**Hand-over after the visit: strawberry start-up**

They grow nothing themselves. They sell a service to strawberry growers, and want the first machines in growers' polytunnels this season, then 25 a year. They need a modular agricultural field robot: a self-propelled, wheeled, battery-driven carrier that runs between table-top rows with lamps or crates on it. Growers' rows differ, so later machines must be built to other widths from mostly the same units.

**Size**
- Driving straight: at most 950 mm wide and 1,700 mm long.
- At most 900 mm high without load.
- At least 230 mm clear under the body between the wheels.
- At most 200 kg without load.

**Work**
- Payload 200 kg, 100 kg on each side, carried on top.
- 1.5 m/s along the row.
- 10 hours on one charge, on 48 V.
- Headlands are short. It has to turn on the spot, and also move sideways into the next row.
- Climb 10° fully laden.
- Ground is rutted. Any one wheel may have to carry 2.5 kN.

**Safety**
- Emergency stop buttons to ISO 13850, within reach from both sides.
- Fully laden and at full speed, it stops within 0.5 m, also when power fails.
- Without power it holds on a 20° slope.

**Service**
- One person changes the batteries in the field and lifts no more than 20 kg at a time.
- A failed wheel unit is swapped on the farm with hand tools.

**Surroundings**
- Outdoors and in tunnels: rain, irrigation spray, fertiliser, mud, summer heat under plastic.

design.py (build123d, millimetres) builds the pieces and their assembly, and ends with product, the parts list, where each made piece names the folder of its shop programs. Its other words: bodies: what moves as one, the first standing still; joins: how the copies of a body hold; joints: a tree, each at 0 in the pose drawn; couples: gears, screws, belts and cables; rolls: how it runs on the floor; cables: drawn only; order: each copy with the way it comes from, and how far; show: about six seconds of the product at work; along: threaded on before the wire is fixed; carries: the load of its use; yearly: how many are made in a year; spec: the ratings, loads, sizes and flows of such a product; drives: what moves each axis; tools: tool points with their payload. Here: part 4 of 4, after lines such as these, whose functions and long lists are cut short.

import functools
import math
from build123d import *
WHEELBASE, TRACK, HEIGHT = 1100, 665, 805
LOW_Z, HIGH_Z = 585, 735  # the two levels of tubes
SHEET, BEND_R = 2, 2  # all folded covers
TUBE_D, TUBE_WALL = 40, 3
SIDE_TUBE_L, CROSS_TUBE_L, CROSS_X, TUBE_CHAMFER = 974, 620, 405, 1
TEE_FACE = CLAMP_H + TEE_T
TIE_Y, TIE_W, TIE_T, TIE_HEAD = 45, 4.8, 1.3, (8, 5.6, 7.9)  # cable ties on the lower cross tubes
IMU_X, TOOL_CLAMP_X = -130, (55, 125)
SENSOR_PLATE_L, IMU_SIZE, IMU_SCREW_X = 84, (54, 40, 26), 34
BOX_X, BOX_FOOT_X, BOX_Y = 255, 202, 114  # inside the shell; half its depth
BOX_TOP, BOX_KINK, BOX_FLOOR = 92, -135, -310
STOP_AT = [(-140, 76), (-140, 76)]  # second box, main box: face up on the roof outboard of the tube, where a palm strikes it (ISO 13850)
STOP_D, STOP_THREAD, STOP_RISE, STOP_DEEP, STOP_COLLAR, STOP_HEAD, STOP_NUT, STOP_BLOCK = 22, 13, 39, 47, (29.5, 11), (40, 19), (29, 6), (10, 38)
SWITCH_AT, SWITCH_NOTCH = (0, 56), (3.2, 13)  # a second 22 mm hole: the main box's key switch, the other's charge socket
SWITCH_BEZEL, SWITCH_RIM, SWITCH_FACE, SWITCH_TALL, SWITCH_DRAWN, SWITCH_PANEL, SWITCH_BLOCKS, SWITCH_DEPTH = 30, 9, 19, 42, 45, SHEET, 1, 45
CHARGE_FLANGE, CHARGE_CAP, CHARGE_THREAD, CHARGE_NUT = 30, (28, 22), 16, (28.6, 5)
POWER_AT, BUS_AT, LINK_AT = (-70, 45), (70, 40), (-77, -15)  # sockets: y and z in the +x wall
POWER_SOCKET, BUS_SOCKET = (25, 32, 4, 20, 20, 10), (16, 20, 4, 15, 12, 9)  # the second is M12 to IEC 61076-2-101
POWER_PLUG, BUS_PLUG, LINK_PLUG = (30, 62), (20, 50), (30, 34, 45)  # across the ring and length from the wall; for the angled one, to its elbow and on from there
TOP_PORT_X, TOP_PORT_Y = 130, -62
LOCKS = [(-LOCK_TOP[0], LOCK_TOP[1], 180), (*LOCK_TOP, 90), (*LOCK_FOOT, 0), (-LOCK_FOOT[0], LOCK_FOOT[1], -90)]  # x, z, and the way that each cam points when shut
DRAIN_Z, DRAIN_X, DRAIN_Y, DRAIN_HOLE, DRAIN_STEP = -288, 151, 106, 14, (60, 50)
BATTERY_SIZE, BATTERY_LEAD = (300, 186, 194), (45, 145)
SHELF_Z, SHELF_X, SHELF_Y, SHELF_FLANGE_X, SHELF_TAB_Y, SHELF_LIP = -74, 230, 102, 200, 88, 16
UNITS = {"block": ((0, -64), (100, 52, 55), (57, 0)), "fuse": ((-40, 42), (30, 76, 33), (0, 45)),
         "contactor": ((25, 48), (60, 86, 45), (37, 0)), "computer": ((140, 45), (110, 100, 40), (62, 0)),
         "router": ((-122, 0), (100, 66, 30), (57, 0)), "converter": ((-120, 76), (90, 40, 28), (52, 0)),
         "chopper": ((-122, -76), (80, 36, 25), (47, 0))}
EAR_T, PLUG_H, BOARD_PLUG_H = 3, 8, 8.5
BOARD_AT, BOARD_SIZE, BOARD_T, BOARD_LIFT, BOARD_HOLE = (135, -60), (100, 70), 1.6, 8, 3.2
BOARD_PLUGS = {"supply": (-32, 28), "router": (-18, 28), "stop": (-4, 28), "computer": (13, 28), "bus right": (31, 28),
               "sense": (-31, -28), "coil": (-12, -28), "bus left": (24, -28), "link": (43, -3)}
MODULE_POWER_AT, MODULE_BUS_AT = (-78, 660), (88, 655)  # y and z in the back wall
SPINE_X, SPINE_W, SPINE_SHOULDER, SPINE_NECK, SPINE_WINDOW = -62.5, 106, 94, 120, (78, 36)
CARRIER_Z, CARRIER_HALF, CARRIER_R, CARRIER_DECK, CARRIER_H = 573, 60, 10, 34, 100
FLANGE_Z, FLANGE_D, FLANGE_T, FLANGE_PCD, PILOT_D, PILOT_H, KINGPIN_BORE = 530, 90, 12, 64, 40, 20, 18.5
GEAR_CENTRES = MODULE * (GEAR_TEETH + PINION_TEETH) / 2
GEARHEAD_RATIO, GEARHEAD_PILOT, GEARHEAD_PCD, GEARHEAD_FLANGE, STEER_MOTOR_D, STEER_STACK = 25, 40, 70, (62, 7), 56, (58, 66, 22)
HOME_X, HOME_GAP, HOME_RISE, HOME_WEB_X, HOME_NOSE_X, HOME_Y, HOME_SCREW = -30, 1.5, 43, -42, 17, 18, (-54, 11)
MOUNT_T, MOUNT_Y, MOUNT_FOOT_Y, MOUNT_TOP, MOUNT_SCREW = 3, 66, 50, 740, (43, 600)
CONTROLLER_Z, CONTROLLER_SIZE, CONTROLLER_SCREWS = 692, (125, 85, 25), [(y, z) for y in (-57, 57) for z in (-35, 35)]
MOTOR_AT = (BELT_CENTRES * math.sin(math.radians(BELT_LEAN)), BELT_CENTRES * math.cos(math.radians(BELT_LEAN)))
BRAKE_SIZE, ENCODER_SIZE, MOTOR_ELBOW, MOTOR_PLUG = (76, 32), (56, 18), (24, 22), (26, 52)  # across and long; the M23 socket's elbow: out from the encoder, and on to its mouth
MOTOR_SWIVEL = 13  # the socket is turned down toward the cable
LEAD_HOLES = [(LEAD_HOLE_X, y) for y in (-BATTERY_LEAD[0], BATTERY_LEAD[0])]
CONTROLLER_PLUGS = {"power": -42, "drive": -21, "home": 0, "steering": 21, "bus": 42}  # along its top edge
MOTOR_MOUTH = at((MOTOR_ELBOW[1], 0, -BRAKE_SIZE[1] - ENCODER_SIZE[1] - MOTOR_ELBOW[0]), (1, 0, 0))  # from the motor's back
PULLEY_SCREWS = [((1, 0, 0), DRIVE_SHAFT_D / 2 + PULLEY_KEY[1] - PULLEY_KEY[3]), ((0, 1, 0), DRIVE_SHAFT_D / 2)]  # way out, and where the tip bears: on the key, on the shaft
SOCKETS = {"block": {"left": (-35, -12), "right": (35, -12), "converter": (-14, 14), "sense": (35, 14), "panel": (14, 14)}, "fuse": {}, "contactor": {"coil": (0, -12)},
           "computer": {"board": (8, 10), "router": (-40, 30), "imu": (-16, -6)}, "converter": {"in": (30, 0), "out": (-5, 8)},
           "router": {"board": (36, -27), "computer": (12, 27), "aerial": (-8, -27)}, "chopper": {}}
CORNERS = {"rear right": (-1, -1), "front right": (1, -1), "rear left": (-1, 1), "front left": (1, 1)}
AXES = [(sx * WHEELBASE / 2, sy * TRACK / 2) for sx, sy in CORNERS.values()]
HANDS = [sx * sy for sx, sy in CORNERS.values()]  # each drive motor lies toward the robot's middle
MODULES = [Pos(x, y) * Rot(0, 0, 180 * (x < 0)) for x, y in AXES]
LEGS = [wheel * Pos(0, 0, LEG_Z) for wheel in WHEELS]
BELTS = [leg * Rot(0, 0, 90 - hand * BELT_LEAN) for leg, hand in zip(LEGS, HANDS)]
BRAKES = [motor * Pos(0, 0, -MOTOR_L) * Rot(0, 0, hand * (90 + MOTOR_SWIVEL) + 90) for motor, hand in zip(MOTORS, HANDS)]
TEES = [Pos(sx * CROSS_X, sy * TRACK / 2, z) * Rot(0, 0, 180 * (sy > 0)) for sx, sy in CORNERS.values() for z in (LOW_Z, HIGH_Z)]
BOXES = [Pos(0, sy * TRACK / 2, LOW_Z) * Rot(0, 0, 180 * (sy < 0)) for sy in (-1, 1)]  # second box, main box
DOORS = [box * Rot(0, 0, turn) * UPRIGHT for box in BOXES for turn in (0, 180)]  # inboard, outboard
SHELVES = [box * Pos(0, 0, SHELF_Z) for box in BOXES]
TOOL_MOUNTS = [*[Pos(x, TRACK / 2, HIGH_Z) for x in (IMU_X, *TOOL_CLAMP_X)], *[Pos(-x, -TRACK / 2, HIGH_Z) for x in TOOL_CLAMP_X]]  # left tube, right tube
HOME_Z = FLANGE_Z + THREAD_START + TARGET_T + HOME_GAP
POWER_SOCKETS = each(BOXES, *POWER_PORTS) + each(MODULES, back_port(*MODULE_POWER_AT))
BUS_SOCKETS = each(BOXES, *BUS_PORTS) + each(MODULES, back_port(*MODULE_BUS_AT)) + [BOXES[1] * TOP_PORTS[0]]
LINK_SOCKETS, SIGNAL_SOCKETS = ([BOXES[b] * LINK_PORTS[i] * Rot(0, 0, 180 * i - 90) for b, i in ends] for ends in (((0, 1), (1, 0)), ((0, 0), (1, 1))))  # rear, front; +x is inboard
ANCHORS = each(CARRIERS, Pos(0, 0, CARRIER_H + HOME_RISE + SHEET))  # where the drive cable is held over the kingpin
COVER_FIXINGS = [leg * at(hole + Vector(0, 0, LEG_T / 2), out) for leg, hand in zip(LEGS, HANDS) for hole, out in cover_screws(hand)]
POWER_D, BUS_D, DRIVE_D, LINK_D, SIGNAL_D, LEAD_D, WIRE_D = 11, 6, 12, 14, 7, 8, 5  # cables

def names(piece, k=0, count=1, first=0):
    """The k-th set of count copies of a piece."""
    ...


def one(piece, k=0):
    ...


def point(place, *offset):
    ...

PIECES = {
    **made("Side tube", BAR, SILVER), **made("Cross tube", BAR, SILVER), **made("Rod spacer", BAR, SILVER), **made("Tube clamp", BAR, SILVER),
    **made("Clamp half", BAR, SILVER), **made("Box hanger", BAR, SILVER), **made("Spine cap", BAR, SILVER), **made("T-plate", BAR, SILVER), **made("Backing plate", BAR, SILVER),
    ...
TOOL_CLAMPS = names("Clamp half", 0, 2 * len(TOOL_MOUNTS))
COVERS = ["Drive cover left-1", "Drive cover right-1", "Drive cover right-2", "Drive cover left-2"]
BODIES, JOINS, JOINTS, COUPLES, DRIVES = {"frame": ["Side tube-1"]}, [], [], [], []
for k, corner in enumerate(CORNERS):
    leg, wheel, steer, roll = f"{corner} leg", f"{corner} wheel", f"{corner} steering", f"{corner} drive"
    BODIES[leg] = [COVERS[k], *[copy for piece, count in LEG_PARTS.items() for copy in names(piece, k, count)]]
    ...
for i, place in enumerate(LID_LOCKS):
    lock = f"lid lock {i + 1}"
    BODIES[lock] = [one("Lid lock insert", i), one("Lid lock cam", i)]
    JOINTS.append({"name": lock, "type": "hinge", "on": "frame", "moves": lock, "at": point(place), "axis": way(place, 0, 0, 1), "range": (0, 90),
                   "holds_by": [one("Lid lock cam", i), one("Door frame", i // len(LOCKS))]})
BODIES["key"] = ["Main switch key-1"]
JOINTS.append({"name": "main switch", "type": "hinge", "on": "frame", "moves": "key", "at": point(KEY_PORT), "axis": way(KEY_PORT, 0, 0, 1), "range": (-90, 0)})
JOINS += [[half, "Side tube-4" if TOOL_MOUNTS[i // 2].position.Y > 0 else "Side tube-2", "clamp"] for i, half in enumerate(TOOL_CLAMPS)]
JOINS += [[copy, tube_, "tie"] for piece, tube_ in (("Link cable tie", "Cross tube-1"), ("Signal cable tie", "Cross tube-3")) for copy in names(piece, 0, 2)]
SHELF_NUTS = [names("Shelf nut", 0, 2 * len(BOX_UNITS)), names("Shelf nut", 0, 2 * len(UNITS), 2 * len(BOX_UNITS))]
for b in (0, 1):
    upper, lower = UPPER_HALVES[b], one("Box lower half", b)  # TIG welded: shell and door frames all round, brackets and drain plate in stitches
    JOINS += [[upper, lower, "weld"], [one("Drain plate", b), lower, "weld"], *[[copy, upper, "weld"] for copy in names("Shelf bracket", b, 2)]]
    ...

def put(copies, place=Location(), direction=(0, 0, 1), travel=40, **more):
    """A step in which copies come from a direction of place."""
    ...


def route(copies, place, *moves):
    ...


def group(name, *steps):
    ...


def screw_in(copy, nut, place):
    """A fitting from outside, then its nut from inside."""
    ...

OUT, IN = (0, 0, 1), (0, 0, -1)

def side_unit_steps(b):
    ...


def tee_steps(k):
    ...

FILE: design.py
def steering_steps(k):
    module, back, front = MODULES[k], (-1, 0, 0), (1, 0, 0)
    hood_nuts, sensor_nuts = names("Hood nut", k, 4), names("Homing sensor nut", k, 2)
    return [{"put": [one("Bearing housing", k)]}, put([one("Lower bearing cup", k), one("Lower bearing cone", k)], direction=IN), put(one("Kingpin seal", k), direction=IN),
            put(one("Kingpin", k), direction=IN, travel=180), put([one("Flange dowel", k), one("Drive cable gland", k)], direction=IN),
            put(one("Gear key", k), module, (0, 1, 0), 70), put(one("Steering gear", k), travel=120),
            put(one("Gear circlip", k), travel=100), put(one("Steering carrier", k), travel=130), put(names("Housing screw, thread lock", k, 4), direction=IN),
            put([one("Upper bearing cup", k), one("Upper bearing cone", k)], travel=50), put(one("Seal sleeve", k)), put(one("Upper seal", k)), put(one("Homing target", k)), put(one("Kingpin nut", k)),
            group(f"gear motor {k}", {"put": [one(piece, k) for piece in ("Steering gearhead", "Gearhead output", "Steering motor", "Steering motor rotor")]},
                  put(one("Pinion key", k), module, front), put(one("Steering pinion", k), direction=IN), put(one("Pinion set screw, thread lock", k), module, (0, 1, 0))),
            put(f"@gear motor {k}", travel=120), put(names("Gearhead screw, thread lock", k, 4), travel=160),
            group(f"homing {k}", {"put": [one("Sensor bracket", k)]}, put(one("Homing sensor", k)), put(sensor_nuts[0], direction=IN), put(sensor_nuts[1]),
                  *screw_in(one("Anchor gland", k), one("Anchor gland nut", k), ANCHORS[k])),
            put(f"@homing {k}"), put(names("Sensor bracket screw, thread lock", k, 2), travel=80),
            group(f"body {k}", {"put": [one("Steering body", k)]}, put(hood_nuts[:2], module, (0, -1, 0), 15), put(hood_nuts[2:], module, (0, 1, 0), 15),
                  put([one("Power socket", 4 + k), one("Bus socket", 4 + k)], module, back), put([one("Socket nut", 4 + k), one("Fitting nut", 4 + k)], module, front, 180)),
            put(f"@body {k}", direction=IN, travel=310), put(names("Spine dowel", k, 2), module, back), put(one("Spine", k), module, back),
            put(names("Spine washer", k, 4), module, back), put(names("Spine screw, thread lock", k, 4), module, back, 55), put(names("Body screw, thread lock", k, 2), module, front, 180),
            group(f"controller {k}", {"put": [one("Controller plate", k)]}, put(names("Controller nut", k, 4), module, back), put(one("Motor controller", k), module, front),
                  put(names("Controller screw", k, 4), module, front)),
            put(f"@controller {k}", module, front), put(names("Controller plate screw, thread lock", k, 2), module, front)]


def leg_steps(k):
    leg = LEGS[k]
    return [{"put": [one("Leg head", k)]}, put(names("Leg dowel", k, 2), leg), put(one("Leg plate", k), leg), put(names("Leg screw, thread lock", k, 3), leg),
            put(names("Leg gusset", k, 2), leg, IN, 150), put(names("Gusset side screw, thread lock", k, 4), leg), put(names("Gusset top screw", k, 4))]


def drive_steps(k):
    leg, belt_ = LEGS[k], BELTS[k]
    return [put([one(f"Hub gearbox {part}", k) for part in ("housing", "input", "output")], leg, IN, 150), put(names("Hub screw, thread lock", k, 6), leg),
            put([one(f"Drive motor{part}", k) for part in ("", " rotor", " brake")], leg, IN, 150), put(names("Motor washer", k, 4), leg), put(names("Motor screw", k, 4), leg),
            route(names("Pulley key", k, 2), belt_, (5, 0, 0), (0, 0, 40)), put([one("Hub pulley", k), one("Motor pulley", k)], leg),
            *[put(names("Pulley set screw, thread lock", k, 4)[i::2], belt_, out, 20) for i, (out, _) in enumerate(PULLEY_SCREWS)],
            {"put": [one("Timing belt", k)], "in_place": "wound"},  # laid round both pulleys before they slide onto their shafts, and tensioned by the motor's slots
            {"put": [one("Cover seal", k)], "in_place": "wound"}, put(COVERS[k], leg, travel=60),
            *[put(one("Cover screw", i), COVER_FIXINGS[i], travel=20) for i in range(4 * k, 4 * k + 4)],
            put(one("Wheel adapter", k), leg, IN), route(names("Adapter screw, thread lock", k, 6), leg, (0, 0, -60), (-HANDS[k] * 200, 0, 0)),
            put([one("Rim", k), one("Tyre", k)], leg, IN, 180), put(names("Wheel bolt, thread lock", k, 4), leg, IN, 70), put(one("Motor plug", k), BRAKES[k] * MOTOR_MOUTH, travel=15)]


def shelf_steps(b):
    fitted = [one(unit, b) for unit in ("Distribution block", "Fuse holder", "Contactor", "Brake chopper")] + ["Computer-1", "Router-1", "Converter-1"] * b
    return [{"put": [one("Shelf", b)]}, put(SHELF_NUTS[b] + names("Board standoff", b, 4), direction=IN), put(names("Lead grommet", b, 2)),
            put(one("Power board", b)), put(names("Board screw", b, 4)), put(fitted, travel=70), put([nut.replace("Shelf nut", "Unit screw") for nut in SHELF_NUTS[b]], travel=70)]


def lid_steps(k):
    """The locks are fitted to the lid on the bench."""
    door, locks = DOORS[k], lambda part: names(f"Lid lock{part}", k, len(LOCKS))
    return [{"put": [one("Lid", k)]}, put(one("Lid seal", k), door, IN), put(locks("") + locks(" insert"), door), put(locks(" nut"), door, IN), put(locks(" cam"), door, IN)]


ORDER = [group("second side", *side_unit_steps(0)), {"put": ["@second side"]}, group("main side", *side_unit_steps(1)), put("@main side", direction=(0, 1, 0), travel=100)]
for k, module in enumerate(MODULES):  # the clamps that lie inside the cross tubes go on first
    ORDER.append(put([names("Tube clamp", i, 3)[HANDS[k] > 0] for i in (2 * k, 2 * k + 1)], module, (1, 0, 0), 140))
for i in range(4):
    ORDER += [group(f"cross tube {i}", {"put": [one("Cross tube", i)]}, *[put(names("Tube clamp", j, 3)[2], TEES[j], (0, -1, 0), 65) for j in (i, i + 4)]),
              put(f"@cross tube {i}", MODULES[i // 2], (1, 0, 0), 130)]
for k in range(4):
    ORDER += tee_steps(k)
for k, module in enumerate(MODULES):
    caps, screws, pins = names("Spine cap", k, 2), names("Spine cap screw, thread lock", k, 4), names("Tube pin screw, thread lock", k, 2)
    ORDER += [group(f"steering {k}", *steering_steps(k)), put(f"@steering {k}", module, (1, 0, 0), 200),
              put(caps[0], direction=IN), put([pins[0], *screws[:2]], direction=IN, travel=70), put(caps[1]), put([pins[1], *screws[2:]], travel=70),
              group(f"leg {k}", *leg_steps(k)), put(f"@leg {k}", direction=IN, travel=50), put(names("Flange screw", k, 6), direction=IN), *drive_steps(k)]
for i, mount_ in enumerate(TOOL_MOUNTS):
    under, over = TOOL_CLAMPS[2 * i:2 * i + 2]
    sideways = (0, 200 if i else -200, 0)  # over the box's roof, on the side that is free
    ORDER += [route(under, mount_, (0, 0, -21), sideways), put(over)]
    ORDER += [put(names("Tool clamp screw", i - 1, 2), travel=80)] if i else [put("Sensor plate-1"), put(names("Sensor clamp screw", 0, 2), travel=80)]
    ORDER.append(route(names("Tool clamp nut", i, 2), mount_, (0, 0, -13), sideways))
ORDER += [put("Inertial unit-1"), put(names("Inertial unit screw", 0, 2))]
for b, box in enumerate(BOXES):
    ORDER += [group(f"shelf {b}", *shelf_steps(b)), put(f"@shelf {b}", box, (0, -1, 0), 240), put(names("Shelf screw, thread lock", b, 4), travel=20),
              put(one("Battery", b), box, (0, 1, 0), 240), {"put": names("Battery strap", b, 2), "in_place": "tied"}]
for box, outside, inside in ((BOXES[0], ["Charge socket-1"], ["Charge socket nut-1"]), (BOXES[1], ["Main switch head-1", "Main switch key-1"], ["Main switch nut-1", "Main switch contacts-1"])):
    ORDER += [route(outside, box, (25, 0, 0), (0, -2 * BOX_Y, 0)), *[route(copy, box, (-80, 0, 0), (0, 0, -12), (0, 2 * BOX_Y, 0)) for copy in inside]]
for plug, places in (("Power plug", POWER_SOCKETS[:4]), ("Bus plug", BUS_SOCKETS[:4]), ("Link plug", LINK_SOCKETS), ("Signal plug", SIGNAL_SOCKETS)):
    ORDER += [put(one(plug, i), place, travel=12) for i, place in enumerate(places)]
ORDER += [route(one(plug, 4 + k), module, (-12, 0, 0), (0, side * 60, 0), (250, 0, 0)) for k, module in enumerate(MODULES) for plug, side in (("Power plug", -1), ("Bus plug", 1))]
ORDER.append(put("Bus plug-9", travel=150))
ORDER.append({"put": names("Link cable tie", 0, 2) + names("Signal cable tie", 0, 2), "in_place": "tied"})
for k, (door, module) in enumerate(zip(DOORS, MODULES)):
    screws = names("Hood screw", k, 4)
    ORDER += [group(f"lid {k}", *lid_steps(k)), put(f"@lid {k}", door),  # with its cams open; a quarter turn of each then draws it shut
              put(one("Hood", k), travel=260), put(screws[:2], module, (0, -1, 0), 20), put(screws[2:], module, (0, 1, 0), 20)]


# ---- Cables. Each is one jacket, without its cores, lugs and the plugs inside the boxes and hoods
def cable(d, corners, finish="black rubber", moving=None):
    """A cable along straight runs, rounded at each corner; moving: the body that holds it below the kingpin's flange."""
    corners, radius = [Vector(c) for c in corners], 3.25 * d
    runs = [(b - a).normalized() for a, b in zip(corners, corners[1:])]
    through = [(corners[0], runs[0])]
    for corner, before, after in zip(corners[1:], runs, runs[1:]):
        half = math.radians(before.get_angle(after)) / 2
        middle = corner + (after - before).normalized() * radius * (1 / math.cos(half) - 1)
        through += [(corner - before * radius * math.tan(half), before), (middle, (before + after).normalized()), (corner + after * radius * math.tan(half), after)]
    through.append((corners[-1], runs[-1]))
    return {"d": d, "finish": finish, "through": [[moving if moving and p.Z < FLANGE_Z else "frame", [round(v, 2) for v in p], [round(v, 4) for v in t]] for p, t in through]}


def within(place, *corners):
    return [point(place, *corner) for corner in corners]


def socket(unit, name):
    """Where a cable ends on top of a unit or on the board, from the middle of the shelf."""
    if unit == "board":
        return BOARD_AT[0] + BOARD_PLUGS[name][0], BOARD_AT[1] + BOARD_PLUGS[name][1], BOARD_LIFT + BOARD_T + BOARD_PLUG_H
    (x, y), size, _ = UNITS[unit]
    return x + SOCKETS[unit][name][0], y + SOCKETS[unit][name][1], size[2] + 4


def rise(end, height):
    """Up from a socket to a height above the shelf."""
    return [end, (*end[:2], height)]


def arch(start, end, height):
    return rise(start, height) + rise(end, height)[::-1]


def to_controller(name, height):
    """Over the controller's plate and down into one of its plugs."""
    x, y = CARRIER_HALF + MOUNT_T + CONTROLLER_SIZE[2] / 2, CONTROLLER_PLUGS[name]
    return [(x, y, height), (x, y, CONTROLLER_Z + CONTROLLER_SIZE[1] / 2 + PLUG_H)]


def in_wall(end, port, depth):
    """A point on the axis of a socket in a box's end wall, so far outside that wall; from the middle of the shelf."""
    return end * (BOX_X + SHEET + depth), port[0], port[1] - SHELF_Z


CABLES = []
DRIVE_TURN = MOTOR_AT[0] / math.cos(math.radians(MOTOR_SWIVEL)) - MOTOR_ELBOW[1]  # from the motor's socket to the steering axis

for k, (corner, (sx, sy)) in enumerate(CORNERS.items()):
    module, b, end = MODULES[k], k // 2, sx * sy
    shelf_, motor_top = SHELVES[b], CARRIER_Z + CARRIER_DECK + sum(STEER_STACK) + PLUG_H
    power, bus = ((end * y, z) for y, z in (POWER_AT, BUS_AT))
    power_end, bus_end = in_wall(end, power, -POWER_SOCKET[3]), in_wall(end, bus, -BUS_SOCKET[3])
    bus_way = (end * 185, bus[0], 140)
    side, plug = "right" if end > 0 else "left", BRAKES[k] * MOTOR_MOUTH
    CABLES += [
        cable(POWER_D, within(shelf_, *rise(socket("block", side), power_end[2]), (end * 190, *power_end[1:]), power_end), "grey rubber"),
        cable(POWER_D, within(shelf_, in_wall(end, power, POWER_PLUG[1]), in_wall(end, power, POWER_PLUG[1] + 16))
              + within(module, (SPINE_X - POWER_PLUG[1] - 25, *MODULE_POWER_AT), (SPINE_X - POWER_PLUG[1], *MODULE_POWER_AT)), "light grey rubber"),
        cable(POWER_D, within(module, (SPINE_X + POWER_SOCKET[3], *MODULE_POWER_AT), (-4, *MODULE_POWER_AT), (-4, MODULE_POWER_AT[0], 780), *to_controller("power", 780)), "grey rubber"),
        cable(BUS_D, within(shelf_, *rise(socket("board", f"bus {side}"), 140), bus_way, (end * 222, *bus_end[1:]), bus_end), "grey rubber"),
        cable(BUS_D, within(shelf_, in_wall(end, bus, BUS_PLUG[1]), in_wall(end, bus, BUS_PLUG[1] + 12))
              + within(module, (-185, *MODULE_BUS_AT), (SPINE_X - BUS_PLUG[1], *MODULE_BUS_AT))),
        cable(BUS_D, within(module, (SPINE_X + BUS_SOCKET[3], *MODULE_BUS_AT), (-27, *MODULE_BUS_AT), (-27, MODULE_BUS_AT[0], 794), *to_controller("bus", 794)), "grey rubber"),
        cable(6, within(module, *rise((0, GEAR_CENTRES, motor_top), 783), *to_controller("steering", 783))),
        cable(4, within(module, *rise((HOME_X, 0, HOME_Z + 50), 760), (0, 22, 760), *to_controller("home", 760))),
        cable(DRIVE_D, within(module, *to_controller("drive", 784)[::-1], (0, 0, 784)) + [(*AXES[k], point(plug, 0, 0, DRIVE_TURN)[2])]
              + within(plug, (0, 0, DRIVE_TURN), (0, 0, MOTOR_PLUG[1])), moving=f"{corner} leg")]
lead_x, lead_z = -BATTERY_SIZE[0] / 2 - PLUG_H, DRAIN_Z + BATTERY_LEAD[1] - SHELF_Z
switch_z, link_y, link_z = SWITCH_AT[1] - SHELF_Z, LINK_AT[0], LINK_AT[1] - SHELF_Z
for b, shelf_ in enumerate(SHELVES):
    for (x, y), end_x, finish in zip(LEAD_HOLES, (-50, -55), ("black rubber", "red rubber")):
        CABLES.append(cable(LEAD_D, within(shelf_, (lead_x, y, lead_z), (x, y, lead_z), (x, y, 28), (end_x, y, 28)), finish))
    panel_end, end = (BOX_X + SHEET - (SWITCH_DEPTH if b else CHARGE_THREAD), SWITCH_AT[0], switch_z), 1 - 2 * b  # end: the wall of the thick link cable
    (stop_x, stop_y), stop_z, stop_run = STOP_AT[b], BOX_TOP + SHEET - STOP_DEEP + 8 - SHELF_Z, 142 if b else 150
    signal_way = [] if b else [(-205, link_y, link_z), (-150, -100, 80), (120, -100, 80)]
    CABLES += [
        cable(LEAD_D, within(shelf_, (-40, 4, 20), (-40, -38, 20)), "red rubber"),
        *[cable(LEAD_D, within(shelf_, (x, -10, 22.5), (x, -38, 22.5)), "red rubber") for x in (10, 40)],
        cable(WIRE_D, within(shelf_, (-82, -84, 14), (-50, -84, 14)), "red rubber"),
        cable(WIRE_D, within(shelf_, (stop_x + STOP_BLOCK[1] / 2, stop_y, stop_z), (stop_x + 40, stop_y, stop_z), (stop_x + 90, stop_y, stop_run),
                             *rise(socket("board", "stop"), stop_run)[::-1]), "grey rubber"),
        cable(WIRE_D if b else 9, within(shelf_, *rise(socket("block", "panel"), switch_z), (120, SWITCH_AT[0], switch_z), panel_end)),
        *[cable(WIRE_D, within(shelf_, *arch(socket(*start), socket(*finish), height)), "grey rubber")
          for start, finish, height in ((("block", "sense"), ("board", "sense"), 80), (("board", "coil"), ("contactor", "coil"), 104))],
        cable(LINK_D, within(shelf_, in_wall(end, LINK_AT, -POWER_SOCKET[3]), (end * 200, link_y, link_z), (end * 110, link_y, 44), (end * 50, link_y, 44))),
        cable(SIGNAL_D, within(shelf_, in_wall(-end, LINK_AT, -POWER_SOCKET[3]), *(signal_way or [(215, link_y, link_z)]), *rise(socket("board", "link"), link_z if b else 80)[::-1]), "grey rubber")]
for d, end, plugs in ((LINK_D, -1, LINK_SOCKETS), (SIGNAL_D, 1, SIGNAL_SOCKETS)):  # along the lower cross tubes
    near, far = (within(plug, (LINK_PLUG[2], 0, LINK_PLUG[1]), (LINK_PLUG[2] + 24, 0, LINK_PLUG[1])) for plug in plugs)
    CABLES.append(cable(d, near + [(end * (CROSS_X - (TUBE_D + d) / 2), s * (TIE_Y + 27), LOW_Z) for s in (-1, 1)] + far[::-1]))
branch = (link_y + SIGNAL_D, link_z)  # the thin link's 12 V pair, to the second board's inlet
CABLES.append(cable(WIRE_D, within(SHELVES[0], (in_wall(-1, LINK_AT, -POWER_SOCKET[3])[0], *branch), (-205, *branch), (-150, socket("board", "supply")[1], 90),
                                   *rise(socket("board", "supply"), 90)[::-1]), "grey rubber"))
main, imu_z = SHELVES[1], HIGH_Z + TEE_FACE + IMU_SIZE[2] / 2 - LOW_Z - SHELF_Z
CABLES += [
    *[cable(WIRE_D, within(main, *arch(socket(*start), socket(*end), height)), "grey rubber") for start, end, height in (
        (("block", "converter"), ("converter", "in"), 104), (("converter", "out"), ("board", "supply"), 110), (("board", "computer"), ("computer", "board"), 104),
        (("board", "router"), ("router", "board"), 116), (("computer", "router"), ("router", "computer"), 94))],
    cable(3, within(main, *arch(socket("router", "aerial"), (TOP_PORT_X, TOP_PORT_Y, BOX_TOP - 4 - SHELF_Z), 149))),
    cable(WIRE_D, within(main, *arch(socket("computer", "imu"), (-TOP_PORT_X, TOP_PORT_Y, BOX_TOP + SHEET - BUS_SOCKET[3] - SHELF_Z), 135)), "grey rubber"),
    cable(WIRE_D, within(main, *rise((-TOP_PORT_X, TOP_PORT_Y, BOX_TOP + SHEET + BUS_PLUG[1] - SHELF_Z), imu_z), (IMU_X, -IMU_SIZE[1] / 2, imu_z))),
]

STEERING = [f"{corner} steering" for corner in CORNERS]
SPIN = math.degrees(math.atan2(WHEELBASE, TRACK))  # each wheel's angle for turning on the spot
product = {
    "name": "II modular agricultural field robot",
    "yearly": 25,
    "pieces": PIECES, "bodies": BODIES, "joins": JOINS, "joints": JOINTS, "couples": COUPLES, "drives": DRIVES,
    "rolls": {"along": (1, 0, 0), "wheels": [[f"{corner} drive", one("Tyre", k)] for k, corner in enumerate(CORNERS)]},
    "tools": [{"on": "Side tube-2", "at": (0, -TRACK / 2, HIGH_Z + TUBE_D / 2), "payload_kg": 100}, {"on": "Side tube-4", "at": (0, TRACK / 2, HIGH_Z + TUBE_D / 2), "payload_kg": 100}],
    "carries": [{"on": ["Side tube-2", "Side tube-4"], "newtons": 2000}],
    # Both boxes have the same power parts, and each feeds the two modules of its own side.
    # Battery bus: 48 V from each pack (16 mm2, fused 100 A) to its distribution block. The thick link cable (2 x 10 mm2, fused 80 A at both ends) puts both packs in parallel;
    #   it carries their difference, 49 A at most, or a side's 33 A if one pack is left out, when the controllers are held to half of their peak.
    #   The charge socket on the second box feeds it through a 25 A branch fuse. The charger stops at 54 V, 1.2 V short of the packs' cut-off, so that they take braking current.
    # Motor buses: 48 V through each box's 125 A contactor, 33 A at rating and 98 A at peak (3 s); one cable (2 x 6 mm2, fused 50 A) to each controller, 16.5 A and 49 A.
    #   Should a pack or a contactor be open, the brake chopper on each bus holds it under 57 V: 800 W, against 220 J a side for a laden stop.
    # 12 V, 5 A: from the main box's battery bus through a 3 A branch fuse and the key switch to the converter, then through its power board to computer and router,
    #   and by the thin link cable (8 cores) to the other board's inlet; 4 A in all.
    # Each controller: channel 1 drives the wheel motor (13 A, 39 A peak) and reads its Hall sensors and encoder, and its brake output (24 V, 15 W to lift, 4 W to hold)
    #   opens that motor's brake, all by the drive cable (3 x 2.5 mm2, a brake pair and screened signal pairs) through the kingpin to the motor's plug.
    #   Between its two glands, 250 mm on the steering axis, this cable has no jacket: its 3 mm cores lie loose and greased in a sleeve, with 3 mm of slack.
    #   Half a turn lays them at 3 degrees, takes 0.4 mm of the slack and twists each core's skin by 2 per cent; bends and plugs lie outside the glands and see no twist.
    #   Channel 2 does the same for the steering motor (3.5 A, 10 A peak), whose encoder counts turns without power, so that +180 and -180 degrees are told apart
    #   after any stop or push; a digital input reads the homing sensor, which is fed by the controller's sensor supply.
    # CANopen: computer, both power boards (120 ohms on each) and, by the bus cables, all four controllers.
    #   The inertial unit is on the computer's USB. The boards' lamps are for service, with a lid off.
    # Stop: two loops, one from each board, each through one contact of both buttons. A loop feeds its box's contactor coil and, by the bus cables, the safe-torque-off inputs
    #   of its two controllers, which also cut their brake outputs. If the loops or the contactors' auxiliary contacts disagree, both boards switch off.
    #   They switch on again only on a command, after precharging their motor buses.
    "cables": CABLES,
    "order": ORDER,
    "show": [{"move": {"main switch": -90}, "seconds": 0.3},
             {"move": {"roll": 700}, "seconds": 1.5},
             {"move": {joint: -SPIN * hand for joint, hand in zip(STEERING, HANDS)}, "seconds": 0.7},
             {"move": {joint: 90 for joint in STEERING}, "seconds": 1.3},
             {"move": {joint: -90 for joint in STEERING}, "seconds": 1.5},
             {"move": {joint: 0 for joint in STEERING}, "seconds": 0.8},
             {"move": {"roll": 0}, "seconds": 1.5}],
    # Mean draw, rounded: 238 W to roll 395 kg at 1.5 m/s on firm ground, 20 W to steer, 16 W for the brakes and 59 W for the electronics. Each drive module is designed for 2.5 kN.
    "spec": {"grams": 195000, "volts": 48, "watts": 330, "run_hours": 10, "use": "vehicle, outdoor",
             "loads": [{"on": "Tyre-1", "newtons": 2500, "way": (0, 0, 1), "at": (*AXES[0], 0)}]},
}
